**Standard-size digital metal-gear servo**

**Who and why**
- For drivers of radio-controlled cars and builders of small robots, who swap a worn steering or arm servo for a stronger one.
- Our brand sells it under its own label and has it made under contract.

**It must fit**
- A chassis opening of 41.5 x 20.6 mm, with at most 30 mm of depth below the mounting face and 20 mm above it.
- Four grommets for 5.2 mm holes, on 50.8 x 10.2 mm.
- The output shaft on the centre line, 10.1 mm from the middle, towards the lead.
- Horns with a 25-tooth, 5.9 mm spline and an M3 screw.
- A receiver 250 mm away: three-way plug, 2.54 mm pitch, supply in the middle, 3 A per contact.

**Performance at 6 V**
- Stall torque 1.37 N m; unloaded speed 375 degrees/s.
- Holds 0.45 N m steadily, enough for 2 kg on a 20 mm horn, and moves it intermittently.
- Pulses of 500 to 2,500 microseconds command 90 degrees each way.
- Free play at the horn at most 1.5 degrees.
- Running into the end of travel at full torque must not break it.

**Conditions**
- -10 to 50 °C, with road dust. It needn't be waterproof.
- Mass at most 75 g with its lead.

**Volume and cost**
- 60,000 a year.
- Factory cost at most US$7, packed without horns.

**The maker**
- A contract maker of small electromechanical goods, with circuit assembly, sheet-metal work, plastics moulding, machining and gear cutting. Suppliers cover die casting, sintering, heat treatment, plating, motors and standard parts.

---

**What the opening and the torque ask for**

The opening is 20.6 mm wide, so the body can be about 20 mm. I take 40.8 x 20.1 mm. Everything that makes torque has to fit across that width.

At stall the output gives 1.37 N m. On a 20 mm horn that is 1.37 / 0.020 = 68 N sideways on the shaft. The steady load is a third of stall: 2 kg on 20 mm is 0.39 N m, and I rate the servo at 0.45.

**The motor and its ratio**

With 1.2 mm walls beside it, the bay takes a can 17 mm across. A 17 x 18 mm coreless brushed motor gives 7 mN m at 2.8 A and runs at 20,000 rpm. A brushless motor would wear less, but it needs a three-phase bridge and rotor sensing, and the $7 aim rules that out.

For 375 degrees/s, or 62.5 rpm, the ratio can be at most 20,000 / 62.5 = 320. I take 303, from 52/9 x 52/11 x 37/10 x 33/11, which leaves 5% of the speed for gear drag. A 19,000 rpm winding would give 376 degrees/s and leave nothing for it. With 65% efficiency over four stages, stall torque is 7 mN m x 303 x 0.65 = 1.38 N m.

Holding 0.45 N m takes 0.45 / 303 = 1.5 mN m at the motor. The motor runs free at about 0.2 A, so it gives 7 / (2.8 - 0.2) = 2.7 mN m per ampere, and holding takes 0.55 A even if friction gives no help. Moving the same load takes 0.55 / 0.65 + 0.2 = 1.05 A, so it is intermittent duty. The controller is to hold the current to 0.7 A r.m.s. over a minute and a stall to 2 s.

**Why four stages, and where their axes go**

Three stages would be cheaper. But the last wheel can't exceed the case width, which limits that stage to 3:1 at module 0.5. The other two would then need 10:1 each. Even at module 0.3, a 90-tooth wheel is 27 mm across and won't go in.

The motor stands upright at the far end, with its pinion on top. Laid flat, it would need a right-angle stage. The first and second wheels are 15.8 mm across in a chamber 17.5 mm wide, so the gear axes must lie on the centre line or within a millimetre of it. The first and third gears share a centre pin. The second gear's axis then falls almost over the motor shaft: 10.5 mm from the middle against 10.2.

A pin can't pass through the motor pinion. The deck therefore carries a small hood over that pinion, with a post on top for the end pin, and the second wheel is a top hat that covers both. The hood is open towards the first wheel, which drops straight past it.

**Teeth that survive a stall**

Loads rise towards the output, so the modules go 0.3, 0.3, 0.4 and 0.5, and the faces 1.0, 1.3, 1.6 and 4.8 mm. The shop's finest hob is module 0.3. The last two stages have 25 degree flanks, for thicker roots.

The output wheel sees 1,370 / 8.4 = 163 N at its teeth. I estimate 225 MPa at its roots, under the 310 MPa or so at which half-hard brass yields; fatigue from repeated stalls has still to be worked out. The third wheel has only 1.6 mm of face, and its roots reach an estimated 390 MPa. That is too much for half-hard brass, so it is hardened 42CrMo4. The three compound pinions are the same steel. The first and second wheels, the motor pinion and the output gear are brass, which cuts fast and needs no hardening.

Each compound pinion has its teeth turned down at one end, and these key into a broached wheel. The flat wheels are blanked from strip, and the top hat is turned. All are hobbed.

**The output shaft**

Spline, journals and wheel are one turned brass piece, so no pressed joint lies between the teeth and the horn. Its weakest section is the 5.0 mm neck round the M3 thread: 16 x 1,370 x 5 / (π x (5⁴ - 3⁴)) = 64 MPa in shear.

It runs in two bought ball bearings, 6 x 10 x 3 under the boss and 5 x 9 x 3 sunk into the deck, with 14.7 mm between their middles. At stall the horn puts 68 x 19.6 / 14.7 = 91 N on the upper one. The teeth can add 97 N, so it may see 188 N. The supplier must confirm that static rating.

**Pins in nylon**

The centre pin is a bought needle roller, 2 x 13.8 mm. At stall its upper end pushes with about 150 N. Bare in the case, it would crowd that load onto 2 mm of width; a brass bush spreads it over 5 mm. Taken at one point, 4.2 mm from the middle of that bush, the load bends the pin to 32 x 150 x 4.2 / (π x 2³) = 800 MPa, which is why it is hardened. The end pin is a 1.5 x 9.8 mm roller, held in the post below and in the top case above.

**Ends of travel**

Pulses ask for 90 degrees each way, and the stops stand at 95. A 2 x 10 mm dowel goes right through the output wheel at 5.9 mm radius and meets lugs in both housings. At stall it pushes with 1,370 / 5.9 = 232 N. The cradles hold 1.6 mm of its width over 3.9 mm of length, so they bear 232 / (1.6 x 3.9) = 37 MPa. A pin that stuck out on one side only would double this.

**Three mouldings**

Glass-filled nylon, PA6-GF30, suits 60,000 a year and the price. The mouldings weigh an estimated 14 g. In aluminium of the same thickness they would weigh 28 g and take the servo past 75 g, besides the milling.

Two mouldings would need a separate deck plate. With three, the middle case has the deck moulded in, and bearing, pin and motor seats all draw along the shaft. Walls are 1.2 to 1.3 mm with 0.6 degrees of draft, thinned to about 1 mm beside the output wheel. The upper seam lies at the tabs' underside. Lips locate the parts, and four 2 x 30 mm screws clamp all three. The axis seats need a position zone of 0.11 mm, which is what the mould must be tuned for.

**Sensing, board and lead**

A magnetic sensor would not wear, but a potentiometer costs less. A 10 mm square one sits under the deck, in line with the output. Its split blade springs against the flats of a pocket in the shaft, so it turns without lost motion and takes hardly any thrust.

The board, 19.3 x 17.1 mm, lies beside the motor between ledges and posts. Its firmware, once written, is to limit the current to under 2.9 A, so that a fresh battery above 6 V can't overload the 3 A contacts. The 300 mm lead leaves through a soft boot whose neck is squeezed in a notch of the cover. Five inner wires have slack, so that they can be soldered with the board beside the case.

**Building and opening it**

Lower bearing, lower bush and end pin go into the deck. The motor enters from below and is screwed from above. Then come the centre pin, first gear, second gear, output gear and third gear, and the top case closes over them. From below follow the potentiometer, the board with its lead, the boot, the cover and the four screws. The gears can be reached again by taking out those screws and lifting the top case.

**Check against the brief**

- Opening, holes, shaft position, spline and plug: met. The body is 40.8 x 20.1 mm in 41.5 x 20.6, the 5.2 mm holes lie on 50.8 x 10.2, and the shaft is 10.1 mm off the middle, with 25 teeth on 5.9 mm and M3. The plug has three 3 A contacts at 2.54 mm, supply in the middle. The boot stands out 6 mm at the lead end, so the servo goes in tilted, that end first.
- Depth and height: met. The screw heads reach 26.1 mm below the mounting face, of 30 allowed, and the shaft tip 17.1 mm above it, of 20.
- Lead reach: met, with 300 mm for 250.
- Stall torque: 1.38 N m by calculation, resting on the assumed 65% and a cold winding, for 1.37 asked; to be tested. If it falls short, the motor or the ratio must change.
- Speed: 20,000 / 303 gives 66 rpm, or 396 degrees/s. The 21 degrees/s to spare are 5.3%, so gear drag may take 5.3% of the motor's 7 mN m, or 0.37 mN m, before the servo runs slower than 375; to be tested.
- Holding 0.45 N m: 0.55 A is within the 0.7 A r.m.s. that the controller is to allow. Moving it takes 1.05 A, so only intermittently, as asked. The winding should stay under 95 °C in air of 50 °C; to be tested.
- Travel: the stops at 95 degrees leave room for it, but the control firmware is still to be written. It is to turn the output 0.09 degrees per microsecond either side of 1,500, and never past 90; to be tested.
- Free play: 0.4 degrees in the teeth, and an estimated 1.1 with all play on the pins, of 1.5 allowed. Wear of the output wheel comes on top; to be tested.
- Running into the stops: 37 MPa at stall, where moist PA6-GF30 breaks at about 100, but there is no buffer or clutch, so a fast impact loads the teeth harder; to be tested. First the rotor's impact must be worked out, and a buffer added at the lugs if the teeth can't take it.
- Mass: the rating is 65 g. Adding up the pieces gives 61 g, plus about 4 g of lead wire, which is under 75 g; to be weighed.
- Temperature and dust: to be tested. Lips and shielded bearings keep dust back, but nothing seals the shaft or the seams.
- Cost: not costed; the parts list must be priced against US$7. The moulded case, brushed motor, potentiometer, bought pins and brass gears serve it.

The main open point is the brass output wheel. Its flanks bear an estimated 970 MPa at stall, so repeated stalls will bed them in and add play, perhaps past 1.5 degrees. Before release the output gear must go to a harder metal, such as the pinions' steel, and its teeth be worked out again.

design.py (build123d, millimetres) builds the pieces and their assembly, and ends with product, the parts list, where each made piece names the folder of its shop programs. Part 1 of 2:

FILE: design.py
"""Digital metal-gear servo: standard size, 15 kg-cm class.

The origin lies on the floor under the middle of the case; the lead leaves towards -x.
The three case mouldings share that origin, so that one list of levels serves them all.
"""
from math import acos, cos, degrees, pi, radians, sin, tan
from typing import NamedTuple

from build123d import *


UP = (Align.CENTER, Align.CENTER, Align.MIN)
DOWN = (Align.CENTER, Align.CENTER, Align.MAX)

# ---- Case
LENGTH, WIDTH, CORNER = 40.8, 20.1, 1.2
WALL, RIB, INSIDE_R, DRAFT = 1.3, 1.0, 0.5, 0.6
BASE_Z, LOW_SEAM, SEAM = 1.2, 5.6, 26.1
ROOF_Z, ROOF_END_Z, RIDGE_X, BEVEL, ROOF_EDGE = 36.6, 34.8, 0.9, 2.1, 0.4
TOP_Z, PAD_FOOT_Z = 37.2, 34.4
PAD_WIDTH, PAD_FOOT_WIDTH, PAD_EDGE = 18.6, 19.1, 0.2
PLATFORM_CORNER, PAD_CORNER = 0.6, 1.0
PLATFORM_X, PLATFORM_FOOT_X = (-18.5, 0.2), (-20.0, 0.3)
PAD_X, PAD_FOOT_X = (1.6, 14.3), (1.4, 16.7)
BUMP_X, BUMP_D, GROOVE = 1.3, 3.8, 1.3
BOSS_D, BOSS_TOP_D, BOSS_H = 14.2, 11.4, 2.0
RING_D, RING_H, SHAFT_HOLE = 10.0, 0.15, 6.4
TAB_SPAN, TAB_WIDTH, TAB_T, TAB_CORNER, TAB_EDGE = 55.4, 19.6, 2.6, 1.6, 0.2
MOUNT_PITCH, MOUNT_D, THROAT_R = (50.8, 10.2), 5.2, 0.25
LABEL_X, LABEL_SIZE, LABEL_CORNER, LABEL_T, LABEL_RECESS = 7.9, (10.9, 16.2), 0.3, 0.2, 0.1
COVER_STEP, COVER_EDGE = 0.1, 0.4
SCREW_PITCH, SCREW_SEAT_Z = (35.8, 15.4), 1.66
SCREW_LENGTH, PILOT_RUNOUT = 30, 0.8
SCREW_HOLE, SCREW_PILOT, SCREW_BOSS, HEAD_ROOM = 2.2, 1.7, 4.2, 4.2
LIP_T, LIP_H, LIP_PLAY = 0.8, 0.8, 0.05
LIP_SPAN, LIP_SIDE, LIP_END = (39.0, 18.3), 30.0, 10.0
COVER_LIP_X, COVER_LUG_Y, COVER_LIP_H, COVER_PLAY = (-15.2, 4.0), (4.1, 5.3), 1.2, 0.1
FLOOR_T, POST_PITCH, NOTCH_DRAFT = 1.2, 16.0, 3
DECK_Z, SEAT_Z, CEILING_Z = 23.4, 21.5, 35.6  # the motor seats on the deck's underside
LEAD_IN, DRILL_POINT = 0.3, 0.3
SEAT_PLAY, SLIP, PRESS, LIGHT_PRESS = 0.1, 0.04, 0.04, 0.01  # fits, on the diameter


# ---- Gear train: four spur stages, 303 to 1
class Teeth(NamedTuple):
    module: float
    count: int
    shift: float
    backlash: float
    angle: float = 20
    trim: float = 0  # turned off the tips, on the diameter, so that they keep a land

    @property
    def tip_d(self):
        return self.module * (self.count + 2 + 2 * self.shift) - self.trim

    @property
    def root_d(self):
        return self.module * (self.count - 2.5 + 2 * self.shift)

    @property
    def base_d(self):
        return self.module * self.count * cos(radians(self.angle))

    def half_tooth(self, d):
        """Half the angle that a tooth covers at diameter d."""
        pressure = radians(self.angle)
        thickness = self.module * (pi / 2 + 2 * self.shift * tan(pressure)) - self.backlash
        roll = acos(min(self.base_d / d, 1))
        return degrees(thickness / (self.module * self.count) + tan(pressure) - pressure - tan(roll) + roll)


class Stub(NamedTuple):
    """A pinion's teeth, turned down, key into the broached bore of its wheel, which is centred on their tips."""
    d: float
    length: float
    pilot: float
    tight: float = PRESS


# The first three stages have 0.06 of backlash and the last 0.03, which is 0.4 deg at the horn, and 1.1 deg with all play on the pins.
# The last two have 25 deg flanks. Stalled, their roots bear 225 MPa in the brass output wheel and 390 in the steel third wheel.
# The first stage would take module 0.25, but the finest hob is 0.3
MOTOR_PINION, WHEEL_1 = Teeth(0.3, 9, 0.5, 0, trim=0.06), Teeth(0.3, 52, -0.66, 0.06)
PINION_1, WHEEL_2 = Teeth(0.3, 11, 0.5, 0.01, trim=0.06), Teeth(0.3, 52, -0.66, 0.05)
PINION_2, WHEEL_3 = Teeth(0.4, 10, 0.25, 0, 25, 0.04), Teeth(0.4, 37, -0.25, 0.06, 25)
PINION_3, WHEEL_4 = Teeth(0.5, 11, 0.3, 0.03, 25, 0.06), Teeth(0.5, 33, 0.115, 0, 25, 0.1)
OUTPUT_CENTRES, END_CENTRES, MOTOR_CENTRES = 11.2, 9.4, 9.1  # from the centre pin
FACE_1, FACE_2, FACE_3, FACE_4 = 1.0, 1.3, 1.6, 4.8
MOTOR_PINION_L, PINION_2_L = 2.2, 2.4
STUB_1, STUB_2, STUB_3 = Stub(3.7, FACE_1, 3.2), Stub(4.4, 2.1, 3.6), Stub(6.1, FACE_3, 5.0, 0.03)
HAT_D, HAT_BORE, HAT_CROWN = 9.8, 7.6, 1.8
EDGE, BORE_LEAD, RIM_GAP = 0.1, 0.15, 0.3
END_PLAY, GEAR_GAP = 0.2, 0.55  # toothed faces that overlap stay 0.35 apart with all end play taken up
CENTRE_PIN, END_PIN, GEAR_PLAY = (2, 13.8), (1.5, 9.8), 0.03  # diameter and length
BUSH_D, BUSH_L, BUSH_BORE, BUSH_PROUD, BUSH_Z = 5.0, 1.3, 2.01, 0.1, (22.4, 34.4)  # the centre pin's two bushes
PIN_BOSS, PIN_LEAD, PIN_TOP_Z, END_PIN_ROOM = 3.8, 0.2, 36.4, 0.3
TOWER_D, TOWER_ROOM, TOWER_ROOF_Z, TOWER_POST = 6.4, (4.7, 4.15), 25.6, 4.0

# ---- Tolerances of the train; a band lies under and over the diameter as drawn
AXIS_ZONE, STUB_ZONE = 0.11, 0.03  # position of each seat in the case, and of a stub to its bore
BUSH_SEAT_BAND, PIN_SEAT_BAND, MOTOR_PILOT_BAND = [-0.02, 0.055], [-0.01, 0.055], [-0.04, 0.04]
STUB_BAND, GEAR_BORE_BAND, HARD_BORE_BAND = [-0.012, 0.012], [0, 0.02], [-0.015, 0.015]

OUTPUT_X = -10.1
CENTRE_X = OUTPUT_X + OUTPUT_CENTRES
END_X, MOTOR_X = CENTRE_X + END_CENTRES, CENTRE_X + MOTOR_CENTRES
GEAR_1_Z = BUSH_Z[0] + BUSH_L
GEAR_2_Z = GEAR_1_Z + FACE_1 + GEAR_GAP
GEAR_3_Z = GEAR_2_Z + FACE_2 + GEAR_GAP
WHEEL_3_Z = BUSH_Z[1] - END_PLAY - FACE_3
WHEEL_4_Z = WHEEL_3_Z - GEAR_GAP - FACE_4
PINION_1_L, PINION_3_L = GEAR_3_Z - GEAR_1_Z - FACE_1, WHEEL_3_Z - GEAR_3_Z
HAT_H = WHEEL_3_Z - GEAR_GAP - GEAR_2_Z
TOWER_Z = GEAR_2_Z + HAT_H - STUB_2.length
PIN_BOSS_Z = TOWER_Z + STUB_2.length + PINION_2_L + END_PLAY
END_PIN_Z = PIN_TOP_Z - END_PIN_ROOM - END_PIN[1]

# ---- Output: 25-tooth servo spline, M3 horn screw, two ball bearings, stop pin
SPLINE_TEETH, SPLINE_D, SPLINE_ROOT, SPLINE_L, VEE = 25, 5.9, 5.25, 3.4, 0.35
SHAFT_TOP_Z, TIP_D, TIP_L = 43.2, 5.1, 0.7
HORN_THREAD, TAP_DRILL = 3, 2.5
THREAD_DEPTH, DRILL_DEPTH = 5, 6.5
NECK_D, UPPER_SHOULDER, LOWER_SHOULDER = 5.0, 6.6, 6.0
UPPER_BEARING, LOWER_BEARING = (6, 10, 3), (5, 9, 3)  # MR106ZZ and MR95ZZ
UPPER_BEARING_Z, RING_LAND, RING_RELIEF, SHAFT_FLOAT = 35.1, 0.6, 0.2, 0.15
LOWER_BEARING_Z = DECK_Z - LOWER_BEARING[2]
KEY_MOUTH, KEY_DEPTH, KEY_PILOT, KEY_PILOT_DEPTH, KEY_SPRING = 3.4, 3.1, 2.1, 4.0, 0.06
STOP_R, STOP_PIN, STOP_PIN_Z, LUG_T = 5.9, (2, 10), 24.7, 3.2
TRAVEL = 95  # degrees each way to the stops

# ---- Motor, potentiometer and board
MOTOR_D, MOTOR_L, MOTOR_BAY = 17, 18, 17.7
MOTOR_SHAFT, MOTOR_SHAFT_L, MOTOR_FLAT, MOTOR_PINION_PILOT, GLUE_PLAY = 1.5, 3.6, 1.3, 1.1, 0.02
MOTOR_BOSS, MOTOR_SCREWS, MOTOR_SCREW_HOLE = (6, 1.0), 10, 1.8
MOTOR_SCREW_D, MOTOR_SCREW_L, MOTOR_THREAD_L = 1.6, 4, 3
MOTOR_LUG, MOTOR_LUG_SIZE = (-6, 2), (1.6, 1.2, 0.8)
CUP_D, CUP_Z, CUP_FLOOR, AIR_GAP = (13, 14.8), (-15.2, -3.1), 1.4, 0.2  # the ironless winding
POT_SIZE, POT_H, POT_BUSH, POT_BLADE, POT_SLIT, POT_SHAFT_L = 10, 4.5, (6.5, 0.7), (3, 2.2), 0.6, 3.6
POT_Z = LOWER_BEARING_Z - RIB
POT_LUG_X, POT_LUG_PITCH, POT_LUG_SIZE = -4, 2.2, (0.4, 0.9, 1.5)
WIPER_D, WIPER_Z, CHEEK_L = 7.8, (-3.1, -1.6), 8
POT_SCREW_X, POT_SCREW_L, POT_WASHER = OUTPUT_X + (POT_SIZE + SCREW_BOSS) / 2, 6, (6.5, 0.5)
POT_BOSS_Z = POT_Z - POT_H + END_PLAY  # short of the potentiometer's back, so that the screw's washer clamps it
BOARD_X, BOARD_WIDTH, BOARD_T, BOARD_Z = (-18.8, 0.5), 17.1, 1.0, 8.8
LEDGE_X, LEDGE_DEPTH, BOARD_NOTCH, BOARD_PLAY = (-13.5, -3.0), 1.0, 4.6, 0.2
LEAD_HOLES = [(-13.2, y) for y in (-2.4, 0, 2.4)]  # signal, supply, ground
POT_HOLES = [(-17.2, k * POT_LUG_PITCH) for k in (-1, 0, 1)]
MOTOR_HOLES = [(-1.2, k * 6.6) for k in (-1, 1)]
POWER_DRILL, SIGNAL_DRILL = 0.9, 0.6

# ---- Lead: three 22 AWG wires, 300 long, and a JR receiver plug at 2.54 pitch
WIRE_D = 1.5
MOTOR_WIRE_D, POT_WIRE_D, WIRE_BEND = 1.0, 0.8, 3  # bends are in diameters
MOTOR_LOOP_X, POT_LOOP_X, POT_LOOP_PITCH = -6, -8, 1.0  # where the inner wires' slack turns back
BOOT_L, BOOT_ROOT, BOOT_TIP, BOOT_CORNER = 6.0, (6.6, 3.6), (5.8, 3.0), 1.1
BOOT_NECK, BOOT_NECK_L, BOOT_FLANGE, BOOT_FLANGE_T = (5.8, 3.3), 1.35, (7.6, 3.0), 1.0
NOTCH_DEPTH = 3.0  # less than the neck's height, so that the case squeezes the boot onto the lead
BOOT_X, BOOT_Z = -LENGTH / 2, LOW_SEAM - NOTCH_DEPTH / 2
LEAD_HEADING, LEAD_SWING, LEAD_DROOP, LEAD_RUN = 195, 8, 20, 39
COIL_R, COIL_TURNS, LEAD_TAIL = 12.5, 2.8, (18, 12)
PLUG_SIZE, PLUG_PITCH, PLUG_BEVEL = (14, 7.9, 2.7), 2.54, 0.6
PLUG_SOCKET, PLUG_CRIMP, PLUG_WINDOW = (12, 0.9, 0.9), (4, 1.7, 1.7), (3, 1.4, 0.8)


def polar(r, angle):
    return r * cos(radians(angle)), r * sin(radians(angle))


def level(z):
    return Plane.XY.offset(z)


def slab(xs, width, radius, z):
    """A rounded rectangle between two x, on the centre line, at height z."""
    with BuildSketch(level(z)) as sketch:
        with Locations((sum(xs) / 2, 0)):
            RectangleRounded(xs[1] - xs[0], width, radius)
    return sketch.sketch


def lips(z, play=0.0):
    """The four straight lips of the upper seam; with play, their rebates."""
    t = LIP_T + 2 * play
    with BuildSketch(level(z)) as sketch:
        with GridLocations(0, LIP_SPAN[1] - LIP_T, 1, 2):
            Rectangle(LIP_SIDE + 10 * play, t)
        with GridLocations(LIP_SPAN[0] - LIP_T, 0, 2, 1):
            Rectangle(t, LIP_END + 10 * play)
    return sketch.sketch


def half_section(*corners):
    """A turned outline from (diameter, z) corners, ready to revolve about z."""
    with BuildSketch(Plane.XZ) as sketch:
        Polygon(*[(d / 2, z) for d, z in corners], align=None)
    return sketch.sketch


def bore(d, z, depth, lead=LEAD_IN):
    """A blind bore with a lead-in, from its mouth at z; a negative depth goes down."""
    throat = z + lead if depth > 0 else z - lead
    with BuildPart() as hole:
        revolve(half_section((0, z), (d + 2 * lead, z), (d, throat), (d, z + depth), (0, z + depth)), Axis.Z)
    return hole.part


def through_bore(d, length, mouth=None):
    """The half section of a small bore with a lead-in at both ends."""
    mouth = mouth or d + 2 * BORE_LEAD
    lead = (mouth - d) / 2
    return half_section((0, 0), (mouth, 0), (d, lead), (d, length - lead), (mouth, length), (0, length))


def drilled(d, z, depth):
    """The half section of a drilled hole with its point; a negative depth goes down."""
    point = DRILL_POINT * d * (1 if depth > 0 else -1)
    return half_section((0, z), (d, z), (d, z + depth), (0, z + depth + point))


def toothed(teeth, z, tip_d=None):
    """An involute outline at height z, with a tooth on +x."""
    tip_d = tip_d or teeth.tip_d
    foot_d = max(teeth.base_d, teeth.root_d)
    flank = [foot_d, foot_d + 0.4 * (tip_d - foot_d), tip_d]
    pitch, foot = 360 / teeth.count, teeth.half_tooth(foot_d)
    with BuildSketch(level(z)) as sketch:
        with BuildLine():
            for k in range(teeth.count):
                at = k * pitch
                for side in (-1, 1):
                    ThreePointArc([polar(d / 2, at + side * teeth.half_tooth(d)) for d in flank])
                    if foot_d > teeth.root_d:
                        Line(polar(teeth.root_d / 2, at + side * foot), polar(foot_d / 2, at + side * foot))
                ThreePointArc([polar(tip_d / 2, at + side * teeth.half_tooth(tip_d)) for side in (-1, 0, 1)])
                ThreePointArc([polar(teeth.root_d / 2, at + a) for a in (foot, pitch / 2, pitch - foot)])
        make_face()
    return sketch.sketch


def key_pocket():
    """A round with two flats. The potentiometer's split blade springs against the flats and is free of the round and the floor,
    so it turns without lost motion, and slides at about 1 N: all thrust goes to the ball bearings."""
    d, flats = POT_BLADE[0] + SEAT_PLAY, POT_BLADE[1] - KEY_SPRING
    with BuildSketch() as sketch:
        Circle(d / 2)
        Rectangle(2 * d, flats, mode=Mode.INTERSECT)
    return sketch.sketch


def flatted(play=0.0):
    """The section of the motor's shaft at its flat; with play, the pinion's bore."""
    d = MOTOR_SHAFT + play
    with BuildSketch() as sketch:
        Circle(d / 2)
        with Locations((-d / 2, 0)):
            Rectangle(MOTOR_FLAT + play, 2 * d, align=(Align.MIN, Align.CENTER), mode=Mode.INTERSECT)
    return sketch.sketch


def stop_lugs(z):
    """Two lugs that run out to the side walls, clear of the bearings' way in, each with a cradle that the stop pin lies in at the end of its travel."""
    with BuildSketch(level(z)) as sketch:
        with Locations(Location((OUTPUT_X, 0), 180 - TRAVEL)):
            with Locations((UPPER_BEARING[1] / 2 + LEAD_IN, 0)):
                Rectangle(WIDTH / 2, LUG_T, align=(Align.MIN, Align.MAX))
            with Locations((STOP_R, 0)):
                Circle(STOP_PIN[0] / 2, mode=Mode.SUBTRACT)
        mirror(about=Plane.XZ)
    return sketch.sketch


def keyed_bore(teeth, stub, z=0):
    """The broached bore of a wheel: one slot for each tooth of the stub, tight on their tips."""
    slot = max(d * sin(radians(teeth.half_tooth(d))) for d in (stub.pilot, teeth.module * teeth.count))
    with BuildSketch(level(z)) as sketch:
        with PolarLocations(stub.d / 2, teeth.count):
            Rectangle(stub.d - stub.pilot + teeth.module, round(slot + LIGHT_PRESS, 2))
        Circle(stub.pilot / 2)
        Circle((stub.d - stub.tight) / 2, mode=Mode.INTERSECT)
    return sketch.sketch


# ---- Case mouldings
def top_case_room():
    """The gear chamber: walls, a ceiling that follows the roof, and what stands into it."""
    x = LENGTH / 2 - WALL
    with BuildPart() as room:
        extrude(slab((-x, x), WIDTH - 2 * WALL, CORNER, SEAM), CEILING_Z - SEAM, taper=DRAFT)
        fillet(room.edges().group_by(Axis.Z)[-1], INSIDE_R)
        with BuildSketch(Plane.XZ):
            Polygon((-x, SEAM), (x, SEAM), (x, ROOF_END_Z - WALL), (PAD_X[1] + WALL, ROOF_END_Z - RIB),
                    (PAD_X[1] - WALL / 2, CEILING_Z), (-x + WALL, CEILING_Z), (-x, CEILING_Z - WALL), align=None)
        extrude(amount=WIDTH, both=True, mode=Mode.INTERSECT)
        with BuildSketch(level(SEAM)):
            with GridLocations(*SCREW_PITCH, 2, 2):
                Circle(SCREW_BOSS / 2)
        extrude(amount=CEILING_Z - SEAM, taper=-DRAFT, mode=Mode.SUBTRACT)
        # the side walls are hollowed a little for the output wheel
        with BuildSketch(level(SEAM)):
            with Locations((OUTPUT_X, 0)):
                Circle(WHEEL_4.tip_d / 2 + RIM_GAP)
        extrude(amount=WHEEL_3_Z - SEAM, taper=DRAFT)
        # bosses for the centre pin's bush, the end pin and the upper bearing, and the upper stop lugs
        with Locations((CENTRE_X, 0, BUSH_Z[1] + BUSH_PROUD)):
            Cylinder(BUSH_D / 2 + RIB, CEILING_Z - BUSH_Z[1], align=UP, mode=Mode.SUBTRACT)
        with Locations((END_X, 0, PIN_BOSS_Z)):
            Cylinder(PIN_BOSS / 2, CEILING_Z - PIN_BOSS_Z, align=UP, mode=Mode.SUBTRACT)
        with Locations((OUTPUT_X, 0, UPPER_BEARING_Z)):
            Cylinder(UPPER_BEARING[1] / 2 + WALL, CEILING_Z - UPPER_BEARING_Z, align=UP, mode=Mode.SUBTRACT)
        extrude(stop_lugs(WHEEL_3_Z), CEILING_Z - WHEEL_3_Z, mode=Mode.SUBTRACT)
    return room.part


def make_top_case():
    x = LENGTH / 2
    with BuildPart() as case:
        # shell with a bevelled lead end and a roof that falls towards the far end
        extrude(slab((-x, x), WIDTH, CORNER, SEAM), TOP_Z - SEAM, taper=DRAFT)
        with BuildSketch(Plane.XZ):
            Polygon((-x, SEAM), (x, SEAM), (x, ROOF_END_Z), (RIDGE_X, ROOF_Z), (-x + BEVEL, ROOF_Z), (-x, ROOF_Z - BEVEL), align=None)
        extrude(amount=WIDTH, both=True, mode=Mode.INTERSECT)
        roof = case.faces().filter_by(lambda face: face.normal_at().Z > 0.5)
        fillet([edge for face in roof for edge in face.edges() if sum(edge in other.edges() for other in roof) == 1], ROOF_EDGE)
        # platform and label pad, parted by a groove that goes round the bump
        loft([slab(PLATFORM_FOOT_X, PAD_FOOT_WIDTH, CORNER, PAD_FOOT_Z), slab(PLATFORM_X, PAD_WIDTH, PLATFORM_CORNER, TOP_Z)], ruled=True)
        with Locations((BUMP_X, 0, ROOF_Z)):
            Cylinder(BUMP_D / 2 + GROOVE, TOP_Z - ROOF_Z, align=UP, mode=Mode.SUBTRACT)
        loft([slab(PAD_FOOT_X, PAD_FOOT_WIDTH, CORNER, PAD_FOOT_Z), slab(PAD_X, PAD_WIDTH, PAD_CORNER, TOP_Z)], ruled=True)
        with Locations((BUMP_X, 0, TOP_Z)):
            Cylinder(BUMP_D / 2, TOP_Z - CEILING_Z, align=DOWN)
        fillet(case.edges().group_by(Axis.Z)[-1], PAD_EDGE)
        with Locations((LABEL_X, 0, TOP_Z)):
            Box(LABEL_SIZE[0] + 2 * SEAT_PLAY, LABEL_SIZE[1] + 2 * SEAT_PLAY, LABEL_RECESS, align=DOWN, mode=Mode.SUBTRACT)
        # boss round the shaft
        with Locations((OUTPUT_X, 0, TOP_Z)):
            Cone(BOSS_D / 2, BOSS_TOP_D / 2, BOSS_H, align=UP)
            Cylinder(RING_D / 2, BOSS_H + RING_H, align=UP)
        # tabs with four open holes for grommets
        with BuildPart() as tabs:
            with BuildSketch(level(SEAM)) as outline:
                RectangleRounded(TAB_SPAN, TAB_WIDTH, TAB_CORNER)
                with GridLocations(*MOUNT_PITCH, 2, 2):
                    Circle(MOUNT_D / 2, mode=Mode.SUBTRACT)
                ends = outline.vertices().group_by(Axis.X)
                fillet([tip for tip in ends[0] + ends[-1] if abs(abs(tip.Y) - MOUNT_PITCH[1] / 2) < MOUNT_D / 2], THROAT_R)
            extrude(amount=TAB_T)
            fillet(tabs.edges().group_by(Axis.Z)[-1], TAB_EDGE)
        # chamber, rebates, bearing seat, pin seats and screw pilots
        add(top_case_room(), mode=Mode.SUBTRACT)
        extrude(lips(SEAM, LIP_PLAY), LIP_H + END_PLAY, mode=Mode.SUBTRACT)
        with Locations((OUTPUT_X, 0, 0)):
            add(bore(UPPER_BEARING[1] - PRESS, UPPER_BEARING_Z, UPPER_BEARING[2]), mode=Mode.SUBTRACT)
        with Locations((OUTPUT_X, 0, UPPER_BEARING_Z)):
            Cylinder(UPPER_BEARING[1] / 2 - RING_LAND, UPPER_BEARING[2] + RING_RELIEF, align=UP, mode=Mode.SUBTRACT)
            Cylinder(SHAFT_HOLE / 2, SHAFT_TOP_Z - UPPER_BEARING_Z, align=UP, mode=Mode.SUBTRACT)
        with Locations((CENTRE_X, 0, 0)):
            add(bore(BUSH_D - PRESS, BUSH_Z[1] + BUSH_PROUD, BUSH_L - BUSH_PROUD, PIN_LEAD), mode=Mode.SUBTRACT)
        with Locations((CENTRE_X, 0, PIN_TOP_Z)):
            Cylinder(CENTRE_PIN[0] / 2 + SEAT_PLAY, BUSH_L, align=DOWN, mode=Mode.SUBTRACT)
        with Locations((END_X, 0, 0)):
            add(bore(END_PIN[0], PIN_BOSS_Z, PIN_TOP_Z - PIN_BOSS_Z, PIN_LEAD), mode=Mode.SUBTRACT)
        with GridLocations(*SCREW_PITCH, 2, 2):
            add(bore(SCREW_PILOT, SEAM, ROOF_END_Z - WALL - SEAM), mode=Mode.SUBTRACT)
    return case.part


def middle_case_room():
    """The motor bay under the deck, less the bosses and ribs that hang into it."""
    x, y, roof = LENGTH / 2 - WALL, WIDTH / 2 - WALL, SEAT_Z
    with BuildPart() as room:
        extrude(slab((-x, x), 2 * y, CORNER, LOW_SEAM), roof - LOW_SEAM, taper=DRAFT)
        fillet(room.edges().group_by(Axis.Z)[-1], INSIDE_R)
        # the side walls are hollowed a little for the motor's can
        with BuildSketch(level(LOW_SEAM)):
            with Locations((MOTOR_X, 0)):
                Circle(MOTOR_BAY / 2)
        extrude(amount=roof - LOW_SEAM, taper=DRAFT)
        with BuildSketch(level(LOW_SEAM)):
            with GridLocations(*SCREW_PITCH, 2, 2):
                Circle(SCREW_BOSS / 2)
        extrude(amount=roof - LOW_SEAM, taper=-DRAFT, mode=Mode.SUBTRACT)
        # bearing cup
        with Locations((OUTPUT_X, 0, POT_Z)):
            Cylinder(LOWER_BEARING[1] / 2 + WALL, roof - POT_Z, align=UP, mode=Mode.SUBTRACT)
        # cheeks that keep the potentiometer from turning, and the boss for its screw
        with BuildSketch(level(POT_Z - POT_H / 2)):
            with Locations((OUTPUT_X, 0)):
                with GridLocations(0, POT_SIZE + RIB + 2 * SEAT_PLAY, 1, 2):
                    Rectangle(CHEEK_L, RIB)
        extrude(amount=roof - POT_Z + POT_H / 2, taper=-DRAFT, mode=Mode.SUBTRACT)
        with BuildSketch(level(POT_BOSS_Z)):
            with Locations((POT_SCREW_X, 0)):
                Circle(PIN_BOSS / 2)
        extrude(amount=roof - POT_BOSS_Z, taper=-DRAFT, mode=Mode.SUBTRACT)
        # four ledges over the board, and two stops at its motor end
        with BuildSketch(level(BOARD_Z + BOARD_T)):
            with Locations(*[(at, side * y) for at in LEDGE_X for side in (-1, 1)]):
                Rectangle(RIB, 2 * LEDGE_DEPTH)
        extrude(amount=roof - BOARD_Z - BOARD_T, taper=-DRAFT, mode=Mode.SUBTRACT)
        with BuildSketch(level(BOARD_Z - BOARD_T)):
            with Locations(*[(BOARD_X[1] + END_PLAY + RIB / 2, side * y) for side in (-1, 1)]):
                Rectangle(RIB, 2 * LEDGE_DEPTH)
        extrude(amount=roof - BOARD_Z + BOARD_T, taper=-DRAFT, mode=Mode.SUBTRACT)
    return room.part


def pin_tower():
    """A hood over the motor pinion, with a post for the end pin. Both stand clear of the first wheel, which drops straight past them."""
    with BuildPart() as tower:
        with BuildSketch(level(DECK_Z)):
            with Locations((MOTOR_X, 0)):
                Circle(TOWER_D / 2)
            with Locations((CENTRE_X, 0)):
                Circle(WHEEL_1.tip_d / 2 + RIM_GAP, mode=Mode.SUBTRACT)
        extrude(amount=TOWER_ROOF_Z + RIB - DECK_Z)
        with BuildSketch(level(TOWER_ROOF_Z)):
            with Locations((END_X, 0)):
                Circle(TOWER_POST / 2)
            with Locations((CENTRE_X, 0)):
                Circle(WHEEL_1.tip_d / 2 + EDGE, mode=Mode.SUBTRACT)
        extrude(amount=TOWER_Z - TOWER_ROOF_Z, taper=DRAFT)
    return tower.part


def pinion_room():
    with BuildPart() as room:
        with Locations((MOTOR_X, 0, SEAT_Z + MOTOR_BOSS[1])):
            Cone(TOWER_ROOM[0] / 2, TOWER_ROOM[1] / 2, TOWER_ROOF_Z - SEAT_Z - MOTOR_BOSS[1], align=UP)
    return room.part


def make_middle_case():
    waist = (LOW_SEAM + SEAM) / 2
    with BuildPart() as case:
        extrude(slab((-LENGTH / 2, LENGTH / 2), WIDTH, CORNER, LOW_SEAM), SEAM - LOW_SEAM, taper=DRAFT)
        # the deck lies sunk inside the rim; lips locate the top case
        with BuildSketch(level(DECK_Z)):
            Rectangle(LIP_SPAN[0] - 2 * LIP_T, LIP_SPAN[1] - 2 * LIP_T)
            with GridLocations(*SCREW_PITCH, 2, 2):
                Circle(SCREW_BOSS / 2, mode=Mode.SUBTRACT)
        extrude(amount=SEAM - DECK_Z, mode=Mode.SUBTRACT)
        extrude(lips(SEAM), LIP_H)
        lip_edges = case.edges().group_by(Axis.Z)[-1]
        chamfer(lip_edges.filter_by(lambda e: abs(e.center().X) > LIP_SPAN[0] / 2 - EDGE or abs(e.center().Y) > LIP_SPAN[1] / 2 - EDGE), LEAD_IN)
        # the lower stop lugs, the pad round the centre pin's bush, and the end pin's tower
        with BuildSketch(level(DECK_Z)):
            add(stop_lugs(0))
            Rectangle(LENGTH, LIP_SPAN[1] - LIP_T, mode=Mode.INTERSECT)
        extrude(amount=SEAM + LIP_H - DECK_Z)
        with Locations((CENTRE_X, 0, DECK_Z)):
            Cylinder(BUSH_D / 2 + RIB, GEAR_1_Z - BUSH_PROUD - DECK_Z, align=UP)
        add(pin_tower())
        add(middle_case_room(), mode=Mode.SUBTRACT)
        # lower bearing seat and the potentiometer's pilot
        with Locations((OUTPUT_X, 0, 0)):
            add(bore(LOWER_BEARING[1] - PRESS, DECK_Z, -LOWER_BEARING[2]), mode=Mode.SUBTRACT)
            add(bore(POT_BUSH[0] + SEAT_PLAY, POT_Z, LOWER_BEARING_Z - POT_Z), mode=Mode.SUBTRACT)
        with Locations((POT_SCREW_X, 0, 0)):
            add(bore(SCREW_PILOT, POT_BOSS_Z, POT_SCREW_L + PILOT_RUNOUT), mode=Mode.SUBTRACT)
        # seats for the bush and the end pin, each with a floor to press against
        with Locations((CENTRE_X, 0, 0)):
            add(bore(BUSH_D - PRESS, GEAR_1_Z - BUSH_PROUD, BUSH_PROUD - BUSH_L, PIN_LEAD), mode=Mode.SUBTRACT)
        with Locations((END_X, 0, 0)):
            add(bore(END_PIN[0] - LIGHT_PRESS, TOWER_Z, END_PIN_Z - TOWER_Z, PIN_LEAD), mode=Mode.SUBTRACT)
        with Locations((MOTOR_X, 0, 0)):
            # the motor's pilot, the room for its pinion, and its screw holes
            add(bore(MOTOR_BOSS[0] + SLIP, SEAT_Z, MOTOR_BOSS[1] + EDGE), mode=Mode.SUBTRACT)
        add(pinion_room(), mode=Mode.SUBTRACT)
        with Locations((MOTOR_X, 0, SEAT_Z)):
            with GridLocations(0, MOTOR_SCREWS, 1, 2):
                Cylinder(MOTOR_SCREW_HOLE / 2, DECK_Z - SEAT_Z, align=UP, mode=Mode.SUBTRACT)
        # screw passages, cored from both ends
        with BuildSketch(level(waist)):
            with GridLocations(*SCREW_PITCH, 2, 2):
                Circle(SCREW_HOLE / 2)
        extrude(amount=SEAM - waist, both=True, taper=-DRAFT, mode=Mode.SUBTRACT)
    return case.part


def boot_notch():
    """Widens towards the seam, so that the boot's neck slips in."""
    with BuildPart() as notch:
        with BuildSketch(level(LOW_SEAM - NOTCH_DEPTH)):
            with Locations((BOOT_X, 0)):
                Rectangle(4 * WALL, BOOT_NECK[0])
        extrude(amount=NOTCH_DEPTH, taper=-NOTCH_DRAFT)
    return notch.part


def make_bottom_cover():
    x, y, floor = LENGTH / 2 - WALL, WIDTH / 2 - WALL, BASE_Z + FLOOR_T
    lip_l, lug_l, lug_y = COVER_LIP_X[1] - COVER_LIP_X[0], COVER_LUG_Y[1] - COVER_LUG_Y[0], sum(COVER_LUG_Y) / 2
    with BuildPart() as cover:
        extrude(slab((COVER_STEP - LENGTH / 2, LENGTH / 2 - COVER_STEP), WIDTH - 2 * COVER_STEP, CORNER, LOW_SEAM), BASE_Z - LOW_SEAM, taper=DRAFT)
        fillet(cover.edges().group_by(Axis.Z)[0], COVER_EDGE)
        # hollow between four screw bosses
        with BuildPart(mode=Mode.SUBTRACT) as hollow:
            extrude(slab((-x, x), 2 * y, CORNER, LOW_SEAM), floor - LOW_SEAM, taper=DRAFT)
            fillet(hollow.edges().group_by(Axis.Z)[0], INSIDE_R)
            with BuildSketch(level(LOW_SEAM)):
                with GridLocations(*SCREW_PITCH, 2, 2):
                    Circle(SCREW_BOSS / 2)
            extrude(amount=floor - LOW_SEAM, taper=-DRAFT, mode=Mode.SUBTRACT)
        # two lips and four lugs enter the middle case clear of its bosses, the motor and the boot; each stands on a rib of the wall
        for z, thick, height in ((floor, LIP_T + 2 * COVER_PLAY, LOW_SEAM - floor), (LOW_SEAM, LIP_T, COVER_LIP_H)):
            inset = COVER_PLAY + LIP_T - thick / 2
            with BuildSketch(level(z + height)):
                with Locations((sum(COVER_LIP_X) / 2, 0)):
                    with GridLocations(0, 2 * (y - inset), 1, 2):
                        Rectangle(lip_l, thick)
                with GridLocations(2 * (x - inset), 2 * lug_y, 2, 2):
                    Rectangle(thick, lug_l)
            extrude(amount=-height, taper=-DRAFT)
        tops = cover.edges().group_by(Axis.Z)[-1]
        chamfer(tops.filter_by(lambda e: abs(e.center().X) > x - 2 * COVER_PLAY or abs(e.center().Y) > y - 2 * COVER_PLAY), LEAD_IN)
        # four posts under the board
        with BuildSketch(level(BOARD_Z - BOARD_PLAY)):
            with Locations(*[(at, side * POST_PITCH / 2) for at in LEDGE_X for side in (-1, 1)]):
                Rectangle(2 * RIB, RIB)
        extrude(amount=floor - BOARD_Z + BOARD_PLAY, taper=-DRAFT)
        # notch for the boot's neck
        add(boot_notch(), mode=Mode.SUBTRACT)
        # corner recesses for the screw heads, and the screw holes
        with BuildSketch(level(BASE_Z)):
            with GridLocations(SCREW_PITCH[0] + HEAD_ROOM, SCREW_PITCH[1] + HEAD_ROOM, 2, 2):
                RectangleRounded(2 * HEAD_ROOM, 2 * HEAD_ROOM, HEAD_ROOM / 2)
        extrude(amount=SCREW_SEAT_Z - BASE_Z, mode=Mode.SUBTRACT)
        with BuildSketch(level(BASE_Z)):
            with GridLocations(*SCREW_PITCH, 2, 2):
                Circle(SCREW_HOLE / 2)
        extrude(amount=LOW_SEAM - BASE_Z, taper=-DRAFT, mode=Mode.SUBTRACT)
    return cover.part


def wire_passage():
    """Grips the three wires side by side."""
    with BuildPart() as passage:
        with BuildSketch(Plane.YZ.offset(-BOOT_L)):
            SlotCenterToCenter(2 * WIRE_D, WIRE_D)
        extrude(amount=BOOT_L + BOOT_NECK_L + BOOT_FLANGE_T)
    return passage.part


def make_boot():
    """Along x, with its origin where it meets the case's outside."""
    def section(size, x, radius):
        with BuildSketch(Plane.YZ.offset(x)) as sketch:
            RectangleRounded(*size, radius)
        return sketch.sketch

    with BuildPart() as boot:
        loft([section(BOOT_TIP, -BOOT_L, BOOT_CORNER), section(BOOT_ROOT, 0, BOOT_CORNER)])
        fillet(boot.edges().group_by(Axis.X)[0], PAD_EDGE)
        # neck and inner flange
        extrude(section(BOOT_NECK, 0, INSIDE_R), BOOT_NECK_L)
        extrude(section(BOOT_FLANGE, BOOT_NECK_L, INSIDE_R), BOOT_FLANGE_T)
        add(wire_passage(), mode=Mode.SUBTRACT)
    return boot.part


def make_label():
    with BuildPart() as label:
        with BuildSketch():
            RectangleRounded(*LABEL_SIZE, LABEL_CORNER)
        extrude(amount=LABEL_T)
    return label.part


# ---- Gears
def pinion(teeth, length, stub, pin):
    """Stub first: it stands on z = 0, and the full teeth follow."""
    top = stub.length + length
    with BuildPart() as part:
        revolve(half_section((0, 0), (stub.d - 2 * BORE_LEAD, 0), (stub.d, LEAD_IN), (stub.d, stub.length), (teeth.tip_d, stub.length),
                             (teeth.tip_d, top - EDGE), (teeth.tip_d - 2 * EDGE, top), (0, top)), Axis.Z)
        extrude(toothed(teeth, 0, teeth.tip_d + teeth.module / 10), top, mode=Mode.INTERSECT)
        revolve(through_bore(pin[0] + GEAR_PLAY, top), Axis.Z, mode=Mode.SUBTRACT)
    return part.part


def flat_wheel(teeth, face, mate, stub):
    with BuildPart() as part:
        extrude(toothed(teeth, 0), face)
        extrude(keyed_bore(mate, stub), face, mode=Mode.SUBTRACT)
    return part.part


def make_motor_pinion():
    """It slips over the flat of the motor's shaft, down to the flat's end, and is held by retaining compound: neither rim nor rotor bears a press."""
    with BuildPart() as part:
        extrude(toothed(MOTOR_PINION, 0), MOTOR_PINION_L)
        extrude(flatted(GLUE_PLAY), MOTOR_PINION_L, mode=Mode.SUBTRACT)
        revolve(through_bore(MOTOR_PINION_PILOT, MOTOR_PINION_L, MOTOR_SHAFT + 2 * EDGE), Axis.Z, mode=Mode.SUBTRACT)
    return part.part


def make_first_pinion():
    return pinion(PINION_1, PINION_1_L, STUB_1, CENTRE_PIN)


def make_second_pinion():
    return pinion(PINION_2, PINION_2_L, STUB_2, END_PIN)


def make_third_pinion():
    return pinion(PINION_3, PINION_3_L, STUB_3, CENTRE_PIN)


def make_first_wheel():
    return flat_wheel(WHEEL_1, FACE_1, PINION_1, STUB_1)


def make_second_wheel():
    """A top hat that covers the pin tower."""
    with BuildPart() as part:
        extrude(toothed(WHEEL_2, 0), FACE_2)
        Cylinder(HAT_D / 2, HAT_H, align=UP)
        chamfer(part.edges().group_by(Axis.Z)[-1], LEAD_IN)
        Cylinder(HAT_BORE / 2, HAT_H - HAT_CROWN, align=UP, mode=Mode.SUBTRACT)
        extrude(keyed_bore(PINION_2, STUB_2), HAT_H, mode=Mode.SUBTRACT)
    return part.part


def make_third_wheel():
    return flat_wheel(WHEEL_3, FACE_3, PINION_3, STUB_3)


def make_pin_bush():
    """Spreads the centre pin's load in the nylon, and is the thrust face of the gear next to it."""
    with BuildPart() as bush:
        Cylinder(BUSH_D / 2, BUSH_L, align=UP)
        chamfer(bush.edges().filter_by(GeomType.CIRCLE), EDGE)
        revolve(through_bore(BUSH_BORE, BUSH_L), Axis.Z, mode=Mode.SUBTRACT)
    return bush.part


def output_levels():
    """Heights on the output gear, from the foot of its lower journal."""
    heights = dict(lower=DECK_Z, wheel=WHEEL_4_Z, wheel_top=WHEEL_4_Z + FACE_4, upper=UPPER_BEARING_Z - SHAFT_FLOAT,
                   neck=UPPER_BEARING_Z + UPPER_BEARING[2] - EDGE, spline=SHAFT_TOP_Z - SPLINE_L, top=SHAFT_TOP_Z)
    return {name: round(z - LOWER_BEARING_Z, 2) for name, z in heights.items()}


def make_output_gear():
    z, low, high = output_levels(), LOWER_BEARING[0], UPPER_BEARING[0]
    with BuildPart() as part:
        # spline of square vee grooves, with a chamfered tip
        with BuildSketch(level(z["spline"])):
            Circle(SPLINE_D / 2)
            with PolarLocations(SPLINE_ROOT / 2, SPLINE_TEETH):
                Polygon((0, 0), (VEE, -VEE), (VEE, VEE), align=None, mode=Mode.SUBTRACT)
        extrude(amount=SPLINE_L)
        revolve(half_section((TIP_D, z["top"]), (2 * SPLINE_D - TIP_D, z["top"] - 2 * TIP_L), (2 * SPLINE_D, z["top"])), Axis.Z, mode=Mode.SUBTRACT)
        # journals, shoulders and wheel
        revolve(half_section((0, 0), (low - 2 * LEAD_IN, 0), (low, LEAD_IN), (low, z["lower"]), (LOWER_SHOULDER, z["lower"]),
                             (LOWER_SHOULDER, z["wheel"]), (UPPER_SHOULDER, z["wheel"]), (UPPER_SHOULDER, z["upper"]), (high, z["upper"]),
                             (high, z["neck"] - LEAD_IN), (high - 2 * LEAD_IN, z["neck"]), (NECK_D, z["neck"]), (NECK_D, z["spline"]), (0, z["spline"])), Axis.Z)
        extrude(toothed(WHEEL_4, z["wheel"]), FACE_4)
        # M3 for the horn screw
        with Locations((0, 0, z["top"])):
            Cylinder(HORN_THREAD / 2, THREAD_DEPTH, align=DOWN, mode=Mode.SUBTRACT)
        revolve(drilled(TAP_DRILL, z["top"], -DRILL_DEPTH), Axis.Z, mode=Mode.SUBTRACT)
        # pocket for the potentiometer's blade, and the stop pin's hole
        extrude(key_pocket(), KEY_DEPTH, mode=Mode.SUBTRACT)
        revolve(drilled(KEY_PILOT, 0, KEY_PILOT_DEPTH), Axis.Z, mode=Mode.SUBTRACT)
        Cone(KEY_MOUTH / 2, 0, KEY_MOUTH / 2, align=UP, mode=Mode.SUBTRACT)
        with Locations((-STOP_R, 0, z["wheel"])):
            Cylinder((STOP_PIN[0] - PRESS / 2) / 2, FACE_4, align=UP, mode=Mode.SUBTRACT)
    return part.part


def make_control_board():
    with BuildPart() as board:
        with BuildSketch():
            with Locations((sum(BOARD_X) / 2, 0)):
                Rectangle(BOARD_X[1] - BOARD_X[0], BOARD_WIDTH)
            # notches round two screw bosses
            with Locations((-(SCREW_PITCH[0] + BOARD_NOTCH) / 2, 0)):
                with GridLocations(0, SCREW_PITCH[1] + BOARD_NOTCH, 1, 2):
                    RectangleRounded(2 * BOARD_NOTCH, 2 * BOARD_NOTCH, SCREW_BOSS / 2, mode=Mode.SUBTRACT)
            with Locations(*LEAD_HOLES, *MOTOR_HOLES):
                Circle(POWER_DRILL / 2, mode=Mode.SUBTRACT)
            with Locations(*POT_HOLES):
                Circle(SIGNAL_DRILL / 2, mode=Mode.SUBTRACT)
        extrude(amount=BOARD_T)
    return board.part


# ---- Bought parts
def bearing_ring(size, inner):
    """A shielded miniature ball bearing; balls and shields are drawn with the outer ring."""
    bore_d, outside, width = size
    race, land, shield = bore_d + 1.5 * RING_LAND, outside - 2 * RING_LAND, RING_RELIEF
    with BuildPart() as ring:
        if inner:
            revolve(half_section((bore_d, EDGE), (bore_d + 2 * EDGE, 0), (race, 0), (race, width), (bore_d + 2 * EDGE, width), (bore_d, width - EDGE)), Axis.Z)
        else:
            revolve(half_section((race + SEAT_PLAY, shield), (land, shield), (land, 0), (outside - 2 * EDGE, 0), (outside, EDGE), (outside, width - EDGE),
                                 (outside - 2 * EDGE, width), (land, width), (land, width - shield), (race + SEAT_PLAY, width - shield)), Axis.Z)
    return ring.part


def make_upper_bearing_inner():
    return bearing_ring(UPPER_BEARING, True)


def make_upper_bearing_outer():
    return bearing_ring(UPPER_BEARING, False)


def make_lower_bearing_inner():
    return bearing_ring(LOWER_BEARING, True)


def make_lower_bearing_outer():
    return bearing_ring(LOWER_BEARING, False)


def dowel(d, length):
    with BuildPart() as pin:
        Cylinder(d / 2, length, align=UP)
        chamfer(pin.edges().filter_by(GeomType.CIRCLE), d / 10)
    return pin.part


def make_centre_pin():
    return dowel(*CENTRE_PIN)


def make_end_pin():
    return dowel(*END_PIN)


def make_stop_pin():
    return dowel(*STOP_PIN)


def pan_screw(d, length, head_d, head_h, point):
    """A cross-recessed screw; its origin lies under the head."""
    with BuildPart() as screw:
        revolve(half_section((0, -length), (max(d - 2 * point, 0.4), -length), (d, point - length), (d, 0), (head_d, 0),
                             (head_d, 0.55 * head_h), (0.65 * head_d, head_h), (0, head_h)), Axis.Z)
        with BuildSketch(level(head_h)):
            Rectangle(d, d / 4)
            Rectangle(d / 4, d)
        extrude(amount=-0.6 * head_h, mode=Mode.SUBTRACT)
    return screw.part


def make_case_screw():
    return pan_screw(d=2, length=SCREW_LENGTH, head_d=3.8, head_h=SCREW_SEAT_Z, point=1.6)


def make_motor_screw():
    return pan_screw(d=MOTOR_SCREW_D, length=MOTOR_SCREW_L, head_d=3.2, head_h=1.3, point=0.2)


def make_potentiometer_screw():
    with BuildPart() as screw:
        add(pan_screw(d=2, length=POT_SCREW_L, head_d=3.8, head_h=1.6, point=1.0))
        Cylinder(POT_WASHER[0] / 2, POT_WASHER[1], align=UP)
    return screw.part


def rotor_section(gap=0.0, play=0.0):
    """Shaft and cup winding; with an air gap and a bearing play, their room in the can."""
    shaft, foot = MOTOR_SHAFT + play, CUP_Z[0] - gap
    floor, rim, tail = CUP_Z[0] + CUP_FLOOR + gap, CUP_Z[1] + gap, MOTOR_LUG_SIZE[2] - MOTOR_L - gap
    inside, outside = CUP_D[0] - 2 * gap, CUP_D[1] + 2 * gap
    return half_section((0, MOTOR_SHAFT_L), (shaft - 2 * BORE_LEAD, MOTOR_SHAFT_L), (shaft, MOTOR_SHAFT_L - LEAD_IN), (shaft, floor), (inside, floor),
                        (inside, rim), (outside, rim), (outside, foot), (shaft, foot), (shaft, tail), (0, tail))


def make_motor():
    """Can, magnet and brush cap of the coreless motor; its origin lies on the front face."""
    with BuildPart() as can:
        Cylinder(MOTOR_D / 2, MOTOR_L, align=DOWN)
        fillet(can.edges().filter_by(GeomType.CIRCLE), INSIDE_R)
        Cylinder(MOTOR_BOSS[0] / 2, MOTOR_BOSS[1], align=UP)
        with Locations(*[(MOTOR_LUG[0], side * MOTOR_LUG[1], -MOTOR_L) for side in (-1, 1)]):
            Box(*MOTOR_LUG_SIZE, align=DOWN)
        revolve(rotor_section(AIR_GAP, SLIP), Axis.Z, mode=Mode.SUBTRACT)
        with GridLocations(0, MOTOR_SCREWS, 1, 2):
            Hole(MOTOR_SCREW_D / 2, MOTOR_THREAD_L)
    return can.part


def make_motor_rotor():
    with BuildPart() as rotor:
        revolve(rotor_section(), Axis.Z)
        with Locations((MOTOR_FLAT - MOTOR_SHAFT / 2, 0, MOTOR_SHAFT_L - MOTOR_PINION_L + EDGE)):
            Box(MOTOR_SHAFT, MOTOR_SHAFT, MOTOR_PINION_L, align=(Align.MIN, Align.CENTER, Align.MIN), mode=Mode.SUBTRACT)
    return rotor.part


def wiper_section(play=0.0):
    """The potentiometer's shaft and wiper disc; with play, their room in its body."""
    shaft, disc, under, over = POT_BLADE[0] + play, WIPER_D + play, WIPER_Z[0] - play, WIPER_Z[1] + play
    return half_section((0, POT_SHAFT_L), (shaft - 2 * LEAD_IN, POT_SHAFT_L), (shaft, POT_SHAFT_L - LEAD_IN), (shaft, over), (disc, over), (disc, under), (0, under))


def make_potentiometer():
    """Body with bush and three lugs; its origin lies on the face that seats under the deck."""
    with BuildPart() as body:
        with BuildSketch():
            RectangleRounded(POT_SIZE, POT_SIZE, INSIDE_R)
        extrude(amount=-POT_H)
        Cylinder(POT_BUSH[0] / 2, POT_BUSH[1], align=UP)
        with Locations((POT_LUG_X, 0, -POT_H)):
            with GridLocations(0, POT_LUG_PITCH, 1, 3):
                Box(*POT_LUG_SIZE, align=DOWN)
        revolve(wiper_section(SLIP), Axis.Z, mode=Mode.SUBTRACT)
    return body.part


def make_potentiometer_shaft():
    d, flats = POT_BLADE
    with BuildPart() as shaft:
        revolve(wiper_section(), Axis.Z)
        with Locations((0, 0, POT_BUSH[1])):
            with GridLocations(0, flats + d, 1, 2):
                Box(d, d, POT_SHAFT_L, align=UP, mode=Mode.SUBTRACT)
        with Locations((0, 0, WIPER_Z[1])):
            Box(2 * d, POT_SLIT, POT_SHAFT_L - WIPER_Z[1], align=UP, mode=Mode.SUBTRACT)
    return shaft.part


def make_plug():
    """JR receiver plug, keyed by two bevels; the wires enter at x = 0."""
    length, width, height = PLUG_SIZE
    with BuildPart() as plug:
        Box(length, width, height, align=(Align.MIN, Align.CENTER, Align.MIN))
        chamfer(plug.edges().filter_by(Axis.X).group_by(Axis.Z)[-1], PLUG_BEVEL)
        with GridLocations(0, PLUG_PITCH, 1, 3):
            with Locations((length, 0, height / 2)):
                Box(*PLUG_SOCKET, mode=Mode.SUBTRACT)
            with Locations((0, 0, height / 2)):
                Box(*PLUG_CRIMP, mode=Mode.SUBTRACT)
            with Locations((length / 2, 0, height)):
                Box(*PLUG_WINDOW, mode=Mode.SUBTRACT)
    return plug.part


# ---- Places that follow from the sizes
def meshed(angle, teeth, mate, towards):
    """The angle at which a mate meshes with a gear that stands at angle; the mate lies in the direction towards."""
    return (towards + 180 + (180 - (angle - towards) * teeth.count) / mate.count) % (360 / mate.count)


TURN_3 = meshed(0, WHEEL_4, PINION_3, 0)
TURN_2 = meshed(TURN_3, WHEEL_3, PINION_2, 0)
TURN_1 = meshed(TURN_2, WHEEL_2, PINION_1, 180)
TURN_MOTOR = meshed(TURN_1, WHEEL_1, MOTOR_PINION, 0)

def lead_course():
    """The middle wire outside the boot, as (point, heading, slope): it swings forward, droops to the floor, lies in a coil and crosses itself."""
    def on(point, distance, heading, z):
        x, y, _ = point + Vector(polar(distance, heading))
        return Vector(x, y, z)

    floor, steps = WIRE_D / 2 + EDGE, round(COIL_TURNS * 6)
    start = Vector(BOOT_X - BOOT_L, 0, BOOT_Z)
    bend = on(start + Vector(0, -LEAD_SWING), LEAD_SWING, LEAD_HEADING - 90, BOOT_Z - 2 * EDGE)
    centre = on(on(bend, LEAD_RUN, LEAD_HEADING, floor), COIL_R, LEAD_HEADING - 90, floor)
    course = [(start, 180, 0), (bend, LEAD_HEADING, 2 * (floor - BOOT_Z) / LEAD_DROOP), (on(bend, LEAD_DROOP, LEAD_HEADING, floor), LEAD_HEADING, 0)]
    for turns in [COIL_TURNS * k / steps for k in range(steps + 1)]:
        heading = LEAD_HEADING - 360 * turns
        course.append((on(centre, COIL_R, heading + 90, floor + WIRE_D * turns), heading, 0))
    end, heading, _ = course[-1]
    crossed = on(end, LEAD_TAIL[0], heading, end.Z - WIRE_D)
    return course + [(crossed, heading, 0), (on(crossed, LEAD_TAIL[1], heading, PLUG_SIZE[2] / 2), heading, 0)]


def wire(d, colour, *points):
    return {"d": d, "finish": f"{colour} plastic", "through": [["case", list(at), list(way)] for at, way in points]}


def lead_wire(side, colour):
    """One wire of the lead, from its hole in the board through the boot to the plug."""
    x, y = LEAD_HOLES[side + 1]
    *course, (mouth, last, _) = lead_course()
    outside = [(at + Vector(polar(side * WIRE_D, heading - 90)), (*polar(1, heading), slope)) for at, heading, slope in course]
    in_plug = mouth + Vector(polar(side * PLUG_PITCH, last - 90)) + Vector(polar(PLUG_CRIMP[0] / 2, last))
    return wire(WIRE_D, colour, ((x, y, BOARD_Z), (0, 0, -1)), ((x - BOARD_Z + BOOT_Z, side * WIRE_D, BOOT_Z), (-1, 0, 0)),
                *outside, (in_plug, (*polar(1, last), 0)))


def motor_wire(side, colour):
    """From its lug along the cover's floor, and back in a loop of slack to its hole in the board."""
    (x, y), r = MOTOR_HOLES[side > 0], WIRE_BEND * MOTOR_WIRE_D
    z = SEAT_Z - MOTOR_L - MOTOR_WIRE_D / 2 - EDGE
    lug = (MOTOR_X + MOTOR_LUG[0] - MOTOR_LUG_SIZE[0] / 2, side * MOTOR_LUG[1], z)
    return wire(MOTOR_WIRE_D, colour, (lug, (-1, 0, 0)), ((MOTOR_LOOP_X, y - side * 2 * r, z), (-1, 0, 0)), ((MOTOR_LOOP_X - r, y - side * r, z), (0, side, 0)),
                ((MOTOR_LOOP_X, y, z), (1, 0, 0)), ((x - r, y, z), (1, 0, 0)), ((x, y, z + r), (0, 0, 1)), ((x, y, BOARD_Z), (0, 0, 1)))


def pot_wire(k, colour):
    """From its lug under the potentiometer's back, and back in a loop of slack to its hole in the board; the three loops lie one inside another."""
    (x, y), bend = POT_HOLES[k], WIRE_BEND * POT_WIRE_D
    r, foot = bend + k * POT_LOOP_PITCH, BOARD_Z + BOARD_T
    high, low = POT_Z - POT_H - POT_LUG_SIZE[2] + POT_WIRE_D / 2, foot + bend
    return wire(POT_WIRE_D, colour, ((OUTPUT_X + POT_LUG_X, -y, high), (1, 0, 0)), ((POT_LOOP_X, -r, high), (1, 0, 0)), ((POT_LOOP_X + r, 0, low + LEAD_IN), (0, 1, -0.2)),
                ((POT_LOOP_X, r, low), (-1, 0, 0)), ((x + bend, y, low), (-1, 0, 0)), ((x, y, foot), (0, 0, -1)))


if __name__ == "__main__":
    def at(x, z, turn=0):
        return Location((x, 0, z), (0, 0, turn))

    head_down = Rot(180, 0, 0)
    plug_mouth, plug_heading, _ = lead_course()[-1]
    case_screw, motor_screw, pin_bush = make_case_screw(), make_motor_screw(), make_pin_bush()
    assembly = Compound(children=[
        Location() * make_middle_case(),  # Middle case-1
        Location() * make_top_case(),  # Top case-1
        Location() * make_bottom_cover(),  # Bottom cover-1
        at(LABEL_X, TOP_Z - LABEL_RECESS) * make_label(),  # Label-1
        at(BOOT_X, BOOT_Z) * make_boot(),  # Boot-1
        at(OUTPUT_X, LOWER_BEARING_Z) * make_output_gear(),  # Output gear-1
        at(OUTPUT_X - STOP_R, STOP_PIN_Z) * make_stop_pin(),  # Stop pin-1
        at(OUTPUT_X, UPPER_BEARING_Z) * make_upper_bearing_inner(),  # Upper bearing inner-1
        at(OUTPUT_X, UPPER_BEARING_Z) * make_upper_bearing_outer(),  # Upper bearing outer-1
        at(OUTPUT_X, LOWER_BEARING_Z) * make_lower_bearing_inner(),  # Lower bearing inner-1
        at(OUTPUT_X, LOWER_BEARING_Z) * make_lower_bearing_outer(),  # Lower bearing outer-1
        *[at(CENTRE_X, z) * pin_bush for z in BUSH_Z],  # Pin bush
        at(CENTRE_X, BUSH_Z[0]) * make_centre_pin(),  # Centre pin-1
        at(END_X, END_PIN_Z) * make_end_pin(),  # End pin-1
        at(CENTRE_X, GEAR_1_Z, TURN_1) * make_first_wheel(),  # First wheel-1
        at(CENTRE_X, GEAR_1_Z, TURN_1) * make_first_pinion(),  # First pinion-1
        at(END_X, GEAR_2_Z, TURN_2) * make_second_wheel(),  # Second wheel-1
        at(END_X, TOWER_Z, TURN_2) * make_second_pinion(),  # Second pinion-1
        at(CENTRE_X, WHEEL_3_Z, TURN_3) * make_third_wheel(),  # Third wheel-1
        at(CENTRE_X, WHEEL_3_Z + STUB_3.length, TURN_3) * head_down * make_third_pinion(),  # Third pinion-1
        at(MOTOR_X, SEAT_Z) * make_motor(),  # Motor-1
        at(MOTOR_X, SEAT_Z, TURN_MOTOR) * make_motor_rotor(),  # Motor rotor-1
        at(MOTOR_X, SEAT_Z + MOTOR_SHAFT_L - MOTOR_PINION_L, TURN_MOTOR) * make_motor_pinion(),  # Motor pinion-1
        *[at(MOTOR_X, DECK_Z) * place * motor_screw for place in GridLocations(0, MOTOR_SCREWS, 1, 2)],  # Motor screw, thread lock
        at(OUTPUT_X, POT_Z) * make_potentiometer(),  # Potentiometer-1
        at(OUTPUT_X, POT_Z) * make_potentiometer_shaft(),  # Potentiometer shaft-1
        at(POT_SCREW_X, POT_Z - POT_H) * head_down * make_potentiometer_screw(),  # Potentiometer screw-1
        at(0, BOARD_Z) * make_control_board(),  # Control board-1
        *[at(0, SCREW_SEAT_Z) * place * head_down * case_screw for place in GridLocations(*SCREW_PITCH, 2, 2)],  # Case screw
        Location((plug_mouth.X, plug_mouth.Y, 0), (0, 0, plug_heading)) * make_plug(),  # Plug-1
    ])

    ABOVE, BELOW = [0, 0, 1], [0, 0, -1]
    MOULDING = {"material": "PA6-GF30", "finish": "#1d1e1f plastic"}
    MOTOR = "coreless DC motor 1718 with flatted shaft, 6 V, 1.95 ohm, 20000 rpm, 7 mN m at 2.8 A"
    POT = "potentiometer 5 k linear, 220 deg, 10 mm servo type with split blade shaft"
    UPPER, LOWER = "ball bearing MR106ZZ 6x10x3", "ball bearing MR95ZZ 5x9x3"

    def hard_pin(kind, d, length, grams):
        return {"bought": f"hardened {kind} {d}x{length}, 58 HRC", "material": "bearing steel 100Cr6", "finish": "steel", "grams": grams}

    def hinge(name, body, x, z, **more):
        return {"name": name, "type": "hinge", "on": "case", "moves": body, "at": [x, 0, z], "axis": [0, 0, 1], **more}

    def stage(follows, drive, wheel, mate, between):
        return {"follows": follows, "drive": drive, "ratio": -wheel.count / mate.count, "between": between}

    def put(*copies, way=ABOVE, travel=20):
        return {"put": list(copies), "from": way, "travel": travel}

    def held(x, d, z, **limits):
        """A round face of diameter d about the axis at x, with its band and its position."""
        return {"at": [x + d / 2, 0, z], **limits}

    def case_limits(bush_z, bearing, bearing_z, pin_d, pin_z, *more):
        """A moulding lies on the upper seam; its seats are measured from the centre pin's, along the line to the output."""
        bush = held(CENTRE_X, BUSH_D - PRESS, bush_z + BUSH_L / 2, size=BUSH_SEAT_BAND, position=AXIS_ZONE)
        output = held(OUTPUT_X, bearing[1] - PRESS, bearing_z + bearing[2] / 2, position=AXIS_ZONE)
        return {"datums": [[0, (WIDTH + LIP_SPAN[1]) / 4, SEAM], bush["at"], output["at"]],
                "features": [bush, output, held(END_X, pin_d, pin_z, size=PIN_SEAT_BAND, position=AXIS_ZONE), *more]}

    def pinion_limits(stub, pin):
        return {"features": [{"at": [0, 0, stub.length], "d": pin[0] + GEAR_PLAY, "size": GEAR_BORE_BAND},
                             {"at": [0, 0, stub.length / 2], "d": stub.d, "size": STUB_BAND, "position": STUB_ZONE}]}

    def wheel_limits(stub, z, band):
        return {"features": [held(0, stub.d - stub.tight, z, size=band)]}

    product = {
        "name": "S0150 digital metal-gear servo",
        "yearly": 60000,
        "pieces": {
            "Top case": {"folder": "top_case", **MOULDING},
            "Middle case": {"folder": "middle_case", **MOULDING},
            "Bottom cover": {"folder": "bottom_cover", **MOULDING},
            "Boot": {"folder": "boot", "material": "TPE", "finish": "black rubber"},
            "Label": {"folder": "label", "material": "PET", "finish": "#4673c8 plastic"},
            # All brass is half hard. Teeth and pins run in grease, which is no piece
            "Output gear": {"folder": "output_gear", "material": "brass C360", "finish": "brass"},
            "First wheel": {"folder": "first_wheel", "material": "brass C260", "finish": "brass"},
            "Second wheel": {"folder": "second_wheel", "material": "brass C360", "finish": "brass"},
            "Third wheel": {"folder": "third_wheel", "material": "alloy steel 42CrMo4", "finish": "steel"},
            "First pinion": {"folder": "first_pinion", "material": "alloy steel 42CrMo4", "finish": "steel"},
            "Second pinion": {"folder": "second_pinion", "material": "alloy steel 42CrMo4", "finish": "steel"},
            "Third pinion": {"folder": "third_pinion", "material": "alloy steel 42CrMo4", "finish": "steel"},
